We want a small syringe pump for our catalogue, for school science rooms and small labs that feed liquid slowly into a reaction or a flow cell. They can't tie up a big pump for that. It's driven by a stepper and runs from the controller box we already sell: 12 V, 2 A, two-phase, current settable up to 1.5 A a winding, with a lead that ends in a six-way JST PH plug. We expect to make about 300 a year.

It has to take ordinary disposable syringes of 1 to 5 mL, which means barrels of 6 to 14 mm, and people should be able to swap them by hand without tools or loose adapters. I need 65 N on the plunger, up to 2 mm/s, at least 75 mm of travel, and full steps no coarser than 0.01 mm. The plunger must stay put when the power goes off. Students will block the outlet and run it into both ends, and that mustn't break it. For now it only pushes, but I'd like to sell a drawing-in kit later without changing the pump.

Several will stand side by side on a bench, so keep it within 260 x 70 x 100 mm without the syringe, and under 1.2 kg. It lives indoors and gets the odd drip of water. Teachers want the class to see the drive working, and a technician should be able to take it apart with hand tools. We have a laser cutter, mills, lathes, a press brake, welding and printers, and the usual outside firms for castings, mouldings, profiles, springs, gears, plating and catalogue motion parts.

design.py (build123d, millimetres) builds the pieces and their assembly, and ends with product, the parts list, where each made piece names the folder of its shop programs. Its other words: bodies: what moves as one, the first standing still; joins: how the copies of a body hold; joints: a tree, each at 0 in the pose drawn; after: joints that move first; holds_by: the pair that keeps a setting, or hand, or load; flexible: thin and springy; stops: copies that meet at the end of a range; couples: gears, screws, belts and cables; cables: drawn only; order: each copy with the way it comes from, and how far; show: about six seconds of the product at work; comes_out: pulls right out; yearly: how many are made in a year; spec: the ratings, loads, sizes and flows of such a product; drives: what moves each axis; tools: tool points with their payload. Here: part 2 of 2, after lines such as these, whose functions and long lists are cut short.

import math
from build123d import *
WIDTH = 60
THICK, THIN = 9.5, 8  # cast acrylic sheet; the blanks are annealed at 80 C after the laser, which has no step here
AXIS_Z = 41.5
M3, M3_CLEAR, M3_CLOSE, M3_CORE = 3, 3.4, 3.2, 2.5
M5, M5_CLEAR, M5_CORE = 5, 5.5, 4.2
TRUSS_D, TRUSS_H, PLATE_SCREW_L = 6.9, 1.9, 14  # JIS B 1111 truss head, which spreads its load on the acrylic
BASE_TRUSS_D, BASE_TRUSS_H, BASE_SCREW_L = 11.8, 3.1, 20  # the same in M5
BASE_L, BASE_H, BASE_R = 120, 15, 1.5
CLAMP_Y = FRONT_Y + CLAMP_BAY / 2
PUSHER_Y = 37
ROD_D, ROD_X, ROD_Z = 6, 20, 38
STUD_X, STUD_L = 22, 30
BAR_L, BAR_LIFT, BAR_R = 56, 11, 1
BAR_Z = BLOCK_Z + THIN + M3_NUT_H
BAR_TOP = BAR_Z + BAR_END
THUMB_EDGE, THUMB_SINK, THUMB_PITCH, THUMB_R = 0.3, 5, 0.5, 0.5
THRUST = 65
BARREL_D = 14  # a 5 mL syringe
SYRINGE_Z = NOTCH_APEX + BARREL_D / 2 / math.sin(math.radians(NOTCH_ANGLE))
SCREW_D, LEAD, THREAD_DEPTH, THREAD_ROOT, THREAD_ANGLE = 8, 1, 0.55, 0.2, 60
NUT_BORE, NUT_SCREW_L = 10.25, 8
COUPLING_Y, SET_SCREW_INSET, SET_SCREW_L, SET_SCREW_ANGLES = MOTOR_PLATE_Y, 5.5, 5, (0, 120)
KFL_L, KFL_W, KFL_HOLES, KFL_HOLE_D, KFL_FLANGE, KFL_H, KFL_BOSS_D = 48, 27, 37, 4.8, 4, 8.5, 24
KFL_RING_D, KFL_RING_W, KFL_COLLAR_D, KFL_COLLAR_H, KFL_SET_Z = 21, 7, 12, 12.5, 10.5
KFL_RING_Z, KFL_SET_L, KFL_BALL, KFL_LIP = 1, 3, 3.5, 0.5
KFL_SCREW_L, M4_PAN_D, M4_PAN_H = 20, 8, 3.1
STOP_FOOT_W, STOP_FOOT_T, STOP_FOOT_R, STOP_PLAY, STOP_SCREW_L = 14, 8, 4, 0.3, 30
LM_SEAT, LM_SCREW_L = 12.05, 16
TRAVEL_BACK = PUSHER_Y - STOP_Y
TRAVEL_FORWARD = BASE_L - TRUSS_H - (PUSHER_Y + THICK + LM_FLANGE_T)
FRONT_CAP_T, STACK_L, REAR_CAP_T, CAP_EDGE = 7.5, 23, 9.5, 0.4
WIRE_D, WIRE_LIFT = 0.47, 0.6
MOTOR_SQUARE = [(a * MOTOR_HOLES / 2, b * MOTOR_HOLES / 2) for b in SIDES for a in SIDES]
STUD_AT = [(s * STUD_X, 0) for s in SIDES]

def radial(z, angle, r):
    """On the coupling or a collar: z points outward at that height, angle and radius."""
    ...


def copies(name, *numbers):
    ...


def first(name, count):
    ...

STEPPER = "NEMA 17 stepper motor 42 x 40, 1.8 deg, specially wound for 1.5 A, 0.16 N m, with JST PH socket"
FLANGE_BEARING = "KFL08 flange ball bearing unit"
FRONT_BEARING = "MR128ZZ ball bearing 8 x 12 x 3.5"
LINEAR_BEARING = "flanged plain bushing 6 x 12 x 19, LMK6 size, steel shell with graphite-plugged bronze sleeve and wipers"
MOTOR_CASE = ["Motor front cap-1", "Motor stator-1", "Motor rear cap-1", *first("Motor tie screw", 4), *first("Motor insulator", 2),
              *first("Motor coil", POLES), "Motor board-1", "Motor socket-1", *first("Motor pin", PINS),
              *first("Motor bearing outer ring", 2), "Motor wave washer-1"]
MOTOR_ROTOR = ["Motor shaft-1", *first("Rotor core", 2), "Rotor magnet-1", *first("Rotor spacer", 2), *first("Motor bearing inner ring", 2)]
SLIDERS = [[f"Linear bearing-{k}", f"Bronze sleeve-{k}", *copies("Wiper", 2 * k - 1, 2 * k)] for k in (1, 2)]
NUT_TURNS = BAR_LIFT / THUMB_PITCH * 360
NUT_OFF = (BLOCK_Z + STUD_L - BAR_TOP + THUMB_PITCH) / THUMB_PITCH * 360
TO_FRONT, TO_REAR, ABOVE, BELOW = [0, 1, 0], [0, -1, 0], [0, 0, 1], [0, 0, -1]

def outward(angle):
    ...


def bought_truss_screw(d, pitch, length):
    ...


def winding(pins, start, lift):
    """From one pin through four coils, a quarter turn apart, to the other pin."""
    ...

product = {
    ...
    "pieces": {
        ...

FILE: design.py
        "Flange bearing inner ring": {"bought": FLANGE_BEARING, "material": "bearing steel 100Cr6", "finish": "steel",
                                      "threads": [{"male": False, "d": M3, "pitch": 0.5,
                                                   "from": list(radial(KFL_SET_Z - KFL_RING_Z, a, KFL_COLLAR_D / 2).position),
                                                   "to": list(radial(KFL_SET_Z - KFL_RING_Z, a, SCREW_D / 2).position)} for a in SET_SCREW_ANGLES]},
        "Front bearing outer ring": {"bought": FRONT_BEARING, "material": "bearing steel 100Cr6", "finish": "chrome"},
        "Front bearing inner ring": {"bought": FRONT_BEARING, "material": "bearing steel 100Cr6", "finish": "steel"},
        "Snap ring": {"bought": "SB 12 snap ring for bores", "material": "spring steel", "finish": "steel", "flexible": True},
        "Linear bearing": {"bought": LINEAR_BEARING, "material": "bearing steel 100Cr6", "finish": "chrome"},
        "Bronze sleeve": {"bought": LINEAR_BEARING, "material": "phosphor bronze", "finish": "bronze"},
        "Wiper": {"bought": LINEAR_BEARING, "material": "rubber NBR", "finish": "black rubber"},

        "Motor front cap": {"bought": STEPPER, "material": "aluminium A380", "finish": "aluminium", "grams": 21,
                            "threads": [{"male": False, "d": M3, "pitch": 0.5, "from": [x, y, 0], "to": [x, y, -FRONT_CAP_T]} for x, y in MOTOR_SQUARE]},
        "Motor stator": {"bought": STEPPER, "material": "electrical steel M400-50A", "finish": "black paint", "grams": 118},
        "Motor rear cap": {"bought": STEPPER, "material": "aluminium A380", "finish": "aluminium", "grams": 25},
        "Motor tie screw": {"bought": STEPPER, "material": "bolt steel 23MnB4", "finish": "zinc steel", "grams": 1.8},
        "Motor insulator": {"bought": STEPPER, "material": "PA6", "finish": "white plastic", "grams": 1.5},
        "Motor coil": {"bought": STEPPER, "material": "copper", "finish": "copper", "grams": 3.5},
        "Motor board": {"bought": STEPPER, "material": "FR4", "finish": "green plastic", "grams": 0.3},
        "Motor socket": {"bought": STEPPER, "material": "PA6", "finish": "white plastic", "grams": 0.3},
        "Motor pin": {"bought": STEPPER, "material": "brass C260", "finish": "zinc steel", "grams": 0.02},
        "Motor bearing outer ring": {"bought": STEPPER, "material": "bearing steel 100Cr6", "finish": "steel", "grams": 3.5},
        "Motor bearing inner ring": {"bought": STEPPER, "material": "bearing steel 100Cr6", "finish": "steel", "grams": 1.4},
        "Motor wave washer": {"bought": STEPPER, "material": "spring steel", "finish": "blackened steel", "grams": 0.2},
        "Motor shaft": {"bought": STEPPER, "material": "stainless steel 303", "finish": "stainless steel", "grams": 9},
        "Rotor core": {"bought": STEPPER, "material": "electrical steel M400-50A", "finish": "steel", "grams": 36},
        "Rotor magnet": {"bought": STEPPER, "material": "NdFeB", "finish": "blackened steel", "grams": 5},
        "Rotor spacer": {"bought": STEPPER, "material": "PA6", "finish": "black plastic", "grams": 0.1},

        # The screws are plain and dry: thread lock crazes acrylic. On acrylic M3 is tightened to 0.1 N m, M4 to 0.3 and M5 to 1;
        # a locknut gets that on top of the torque that it takes to run down. Each base screw so clamps with 1000 N, 12 MPa under its
        # head, which keeps the end plates shut on the base at a stall. The thumb nuts are finger tight, about 0.1 N m or 80 N each.
        "Base screw": bought_truss_screw(M5, 0.8, BASE_SCREW_L),
        "Plate screw": bought_truss_screw(M3, 0.5, PLATE_SCREW_L),
        "Rod screw": {"bought": f"ISO7045 M3x{PLATE_SCREW_L}", "finish": "stainless steel"},
        "Clamp stud": {"bought": f"ISO7045 M3x{STUD_L}", "finish": "stainless steel"},
        "Stud nut": {"bought": "ISO4032 M3", "finish": "stainless steel"},
        "Motor screw washer": {"bought": "ISO7089 M3", "finish": "stainless steel"},
        "Drive nut screw": {"bought": f"ISO4762 M3x{NUT_SCREW_L}", "finish": "blackened steel"},
        "Linear bearing screw": {"bought": f"ISO4762 M3x{LM_SCREW_L}", "finish": "stainless steel"},
        "Linear bearing nut": {"bought": "ISO10511 M3", "finish": "stainless steel"},
        "Flange bearing screw": {"bought": f"ISO7045 M4x{KFL_SCREW_L}", "finish": "stainless steel"},
        "Stop screw": {"bought": f"ISO7045 M4x{STOP_SCREW_L}", "finish": "stainless steel"},
        "Locknut": {"bought": "ISO10511 M4", "finish": "stainless steel"},
        "Locknut washer": {"bought": "ISO7089 M4", "finish": "stainless steel"},
        "Coupling set screw": {"bought": f"ISO4026 M4x{SET_SCREW_L}", "finish": "blackened steel"},  # comes in the coupling
        "Collar set screw": {"bought": f"ISO4026 M3x{KFL_SET_L}", "finish": "blackened steel"},  # comes in the KFL08's collar
    },
    "bodies": {
        "frame": ["Base-1"],
        "spindle": [*MOTOR_ROTOR, "Coupling-1", *first("Coupling set screw", 4), "Lead screw-1",
                    "Flange bearing inner ring-1", *first("Collar set screw", 2), "Front bearing inner ring-1"],
        "carriage": ["Pusher-1", "Drive nut-1", *first("Drive nut screw", 2), *SLIDERS[0], *SLIDERS[1],
                     *first("Linear bearing screw", 8), *first("Linear bearing nut", 8)],
        "bar": ["Clamp bar-1"],
        "left thumb nut": ["Thumb nut-1"],
        "right thumb nut": ["Thumb nut-2"],
    },
    "joins": [["Snap ring-1", "Front plate-1", "snap"]],
    "joints": [
        {"name": "screw", "type": "hinge", "on": "frame", "moves": "spindle", "at": [0, KFL_FLANGE, AXIS_Z], "axis": TO_FRONT},
        {"name": "pusher", "type": "slide", "on": "frame", "moves": "carriage", "at": [0, PUSHER_Y, ROD_Z], "axis": TO_FRONT,
         "range": [-TRAVEL_BACK, TRAVEL_FORWARD]},  # at either end the motor stalls on a fixed face, and can back off again
        *[{"name": f"{side} nut", "type": "screw", "on": "frame", "moves": f"{side} thumb nut", "at": [x, CLAMP_Y, BAR_TOP], "axis": ABOVE,
           "pitch": THUMB_PITCH, "range": [0, NUT_OFF], "comes_out": True} for side, (x, _) in zip(("left", "right"), STUD_AT)],
        {"name": "clamp", "type": "slide", "on": "frame", "moves": "bar", "at": [0, CLAMP_Y, BAR_Z], "axis": ABOVE, "range": [0, BAR_LIFT],
         "after": {"left nut": NUT_TURNS, "right nut": NUT_TURNS},
         "holds_by": "hand"},  # empty, it falls back; in use the nuts press it onto the barrel, and with them off it lifts away
    ],
    "stops": [{"joint": "pusher", "at": -TRAVEL_BACK, "between": ["Pusher-1", "Rear stop-1"]},
              {"joint": "pusher", "at": TRAVEL_FORWARD, "between": ["Linear bearing-1", "Plate screw-9"]},
              {"joint": "clamp", "at": 0, "between": ["Clamp bar-1", "Stud nut-1"]},
              {"joint": "clamp", "at": BAR_LIFT, "between": ["Clamp bar-1", "Thumb nut-1"]}],
    "couples": [{"follows": "screw", "drive": "pusher", "ratio": -360 / LEAD, "between": ["Lead screw-1", "Drive nut-1"]}],
    "drives": [{"joint": "pusher", "by": ["Motor stator-1", "Rotor core-1"], "rated": THRUST, "peak": 160, "speed": 2}],
    "tools": [{"on": "Pusher-1", "at": [0, PUSHER_Y + THICK, SYRINGE_Z], "payload_kg": THRUST / 10}],  # no weight is carried: this is the level thrust
    "order": [  # on a flat table, which levels the feet of both end plates with the base
        {"put": ["Base-1"]},
        {"group": "rear wall", "steps": [
            {"put": ["Rear plate-1"]},
            {"put": first("Plate screw", 4), "from": TO_FRONT, "travel": 20},
            {"put": first("Long standoff", 4), "from": TO_REAR, "travel": 12}]},
        {"put": ["@rear wall"], "from": TO_REAR, "travel": 25},
        {"put": copies("Base screw", 1, 2), "from": TO_REAR, "travel": 25},
        {"group": "drive", "steps": [
            {"put": ["Motor plate-1"]},
            {"put": MOTOR_CASE + MOTOR_ROTOR, "from": TO_REAR, "travel": 25},
            {"put": first("Motor screw washer", 4), "from": TO_FRONT, "travel": 10},
            {"put": copies("Plate screw", 17, 18, 19, 20), "from": TO_FRONT, "travel": 25},
            {"put": ["Coupling-1"], "from": TO_FRONT, "travel": 20},
            *[{"put": [f"Coupling set screw-{k}"], "from": outward(a), "travel": 25} for k, a in enumerate(SET_SCREW_ANGLES, 1)]]},
        {"put": ["@drive"], "from": TO_REAR, "travel": 30},
        # The rods set the motor plate in line with the rear plate before it is screwed fast
        {"put": first("Guide rod", 2), "from": TO_FRONT, "travel": 160},
        {"put": copies("Plate screw", 5, 6, 7, 8), "from": TO_REAR, "travel": 60},
        {"put": ["Lead screw-1"], "from": TO_FRONT, "travel": 145},
        *[{"put": [f"Coupling set screw-{k}"], "from": outward(a), "travel": 25} for k, a in enumerate(SET_SCREW_ANGLES, 3)],
        # The coupled screw is the flange bearing's pilot. With the housing flat on the plate, the collar is locked, its set screws in line
        # with the coupling's; the housing has then found the motor's axis within the play of its holes, and only now is it bolted down
        {"put": ["Flange bearing housing-1", "Flange bearing outer ring-1", "Flange bearing inner ring-1"], "from": TO_FRONT, "travel": 145},
        *[{"put": [f"Collar set screw-{k}"], "from": outward(a), "travel": 10} for k, a in enumerate(SET_SCREW_ANGLES, 1)],
        {"put": ["Rear stop-1"], "from": TO_FRONT, "travel": 145},
        {"put": ["Flange bearing screw-1", "Stop screw-1"], "from": TO_FRONT, "travel": 35},
        *[{"put": [f"{name}-{k}"], "path": [[0, -10, 0], *way]} for name in ("Locknut washer", "Locknut")
          for k, way in ((1, [[0, 0, -11], [WIDTH, 0, 0]]), (2, [[0, 0, 20]]))],
        {"group": "carriage", "steps": [
            {"put": ["Pusher-1"]},
            *[{"put": slider, "from": TO_FRONT, "travel": 20} for slider in SLIDERS],
            {"put": first("Linear bearing screw", 8), "from": TO_FRONT, "travel": 25},
            {"put": first("Linear bearing nut", 8), "from": TO_REAR, "travel": 10},
            {"put": ["Drive nut-1"], "from": TO_FRONT, "travel": 20},
            {"put": first("Drive nut screw", 2), "from": TO_REAR, "travel": 20}]},
        {"put": ["@carriage"], "from": TO_FRONT, "travel": 120},  # the motor turns the screw and draws it on
        {"group": "front wall", "steps": [
            {"put": ["Front plate-1"]},
            {"put": ["Front bearing outer ring-1", "Front bearing inner ring-1"], "from": TO_REAR, "travel": 10},
            {"put": ["Snap ring-1"], "from": TO_REAR, "travel": 8},
            {"put": copies("Plate screw", 9, 10, 11, 12), "from": TO_REAR, "travel": 20},
            {"put": first("Short standoff", 4), "from": TO_FRONT, "travel": 12}]},
        {"put": ["@front wall"], "from": TO_FRONT, "travel": 40},
        {"put": copies("Base screw", 3, 4), "from": TO_FRONT, "travel": 30},
        *[step for k in (1, 2) for step in (
            {"group": f"stud {k}", "steps": [{"put": [f"Stud block-{k}"]}, {"put": [f"Clamp stud-{k}"], "from": BELOW, "travel": 35},
                                             {"put": [f"Stud nut-{k}"], "from": ABOVE, "travel": 25}]},
            {"put": [f"@stud {k}"], "from": TO_FRONT, "travel": 30})],
        # With the outer plate fast on its standoffs, each rod is slid forward against it and screwed tight
        {"put": ["Outer plate-1"], "from": TO_FRONT, "travel": 15},
        {"put": copies("Plate screw", 13, 14, 15, 16), "from": TO_FRONT, "travel": 20},
        {"put": first("Rod screw", 2), "from": TO_FRONT, "travel": 20},
        {"put": ["Clamp bar-1"], "from": ABOVE, "travel": 28},
        {"put": first("Thumb nut", 2), "from": ABOVE, "travel": 20},
    ],
    # Supply: 12 V, 2 A from a double-insulated mains adapter to the controller, which is a box of its own and is left out;
    # it has the resettable fuse and the guard against reversed polarity. No mains reaches the pump, and the motor sheds 1.5 W.
    # Motor rail: the controller's chopper driver, 12 V, set to 1.5 A a winding, which the motor, its PH socket and the 26 AWG lead bear.
    # Winding A (the four corner poles) is on pins 1 and 3 of the motor's socket, winding B on pins 4 and 6; the lead plugs in from below.
    # There is no brake, encoder, sensor or fan: the thread holds the pusher, and the controller stops it by cutting the steps or its supply.
    "cables": [*winding((1, 3), 225, WIRE_LIFT), *winding((4, 6), 270, 2 * WIRE_LIFT)],
    "show": [
        {"move": {"pusher": -TRAVEL_BACK, "left nut": NUT_TURNS, "right nut": NUT_TURNS}, "seconds": 1.2},
        {"move": {"clamp": BAR_LIFT}, "seconds": 0.4},
        {"move": {"clamp": 0}, "seconds": 0.4},
        {"move": {"left nut": 0, "right nut": 0}, "seconds": 0.8},
        {"move": {"pusher": TRAVEL_FORWARD}, "seconds": 3.5, "steady": True},
    ],
    "spec": {
        "grams": 850,
        "size": [225, WIDTH, 80],
        "volts": 12,
        "mates": [["Motor plate-1", "NEMA 17"]],
        "work": [{"drive": "screw", "by": "motor", "out": "pusher", "newtons": THRUST, "rated": 140}],  # N mm at 1.5 A and 120 rpm
        "loads": [{"on": "Pusher-1", "newtons": THRUST, "way": TO_REAR, "at": [0, PUSHER_Y + THICK, SYRINGE_Z]},
                  # The barrel's flange bears on both sides of the notch; here one side takes it all
                  {"on": "Front plate-1", "newtons": THRUST, "way": TO_FRONT, "at": [BARREL_D / 2 + 3, BASE_L, SYRINGE_Z]}],
    },
}
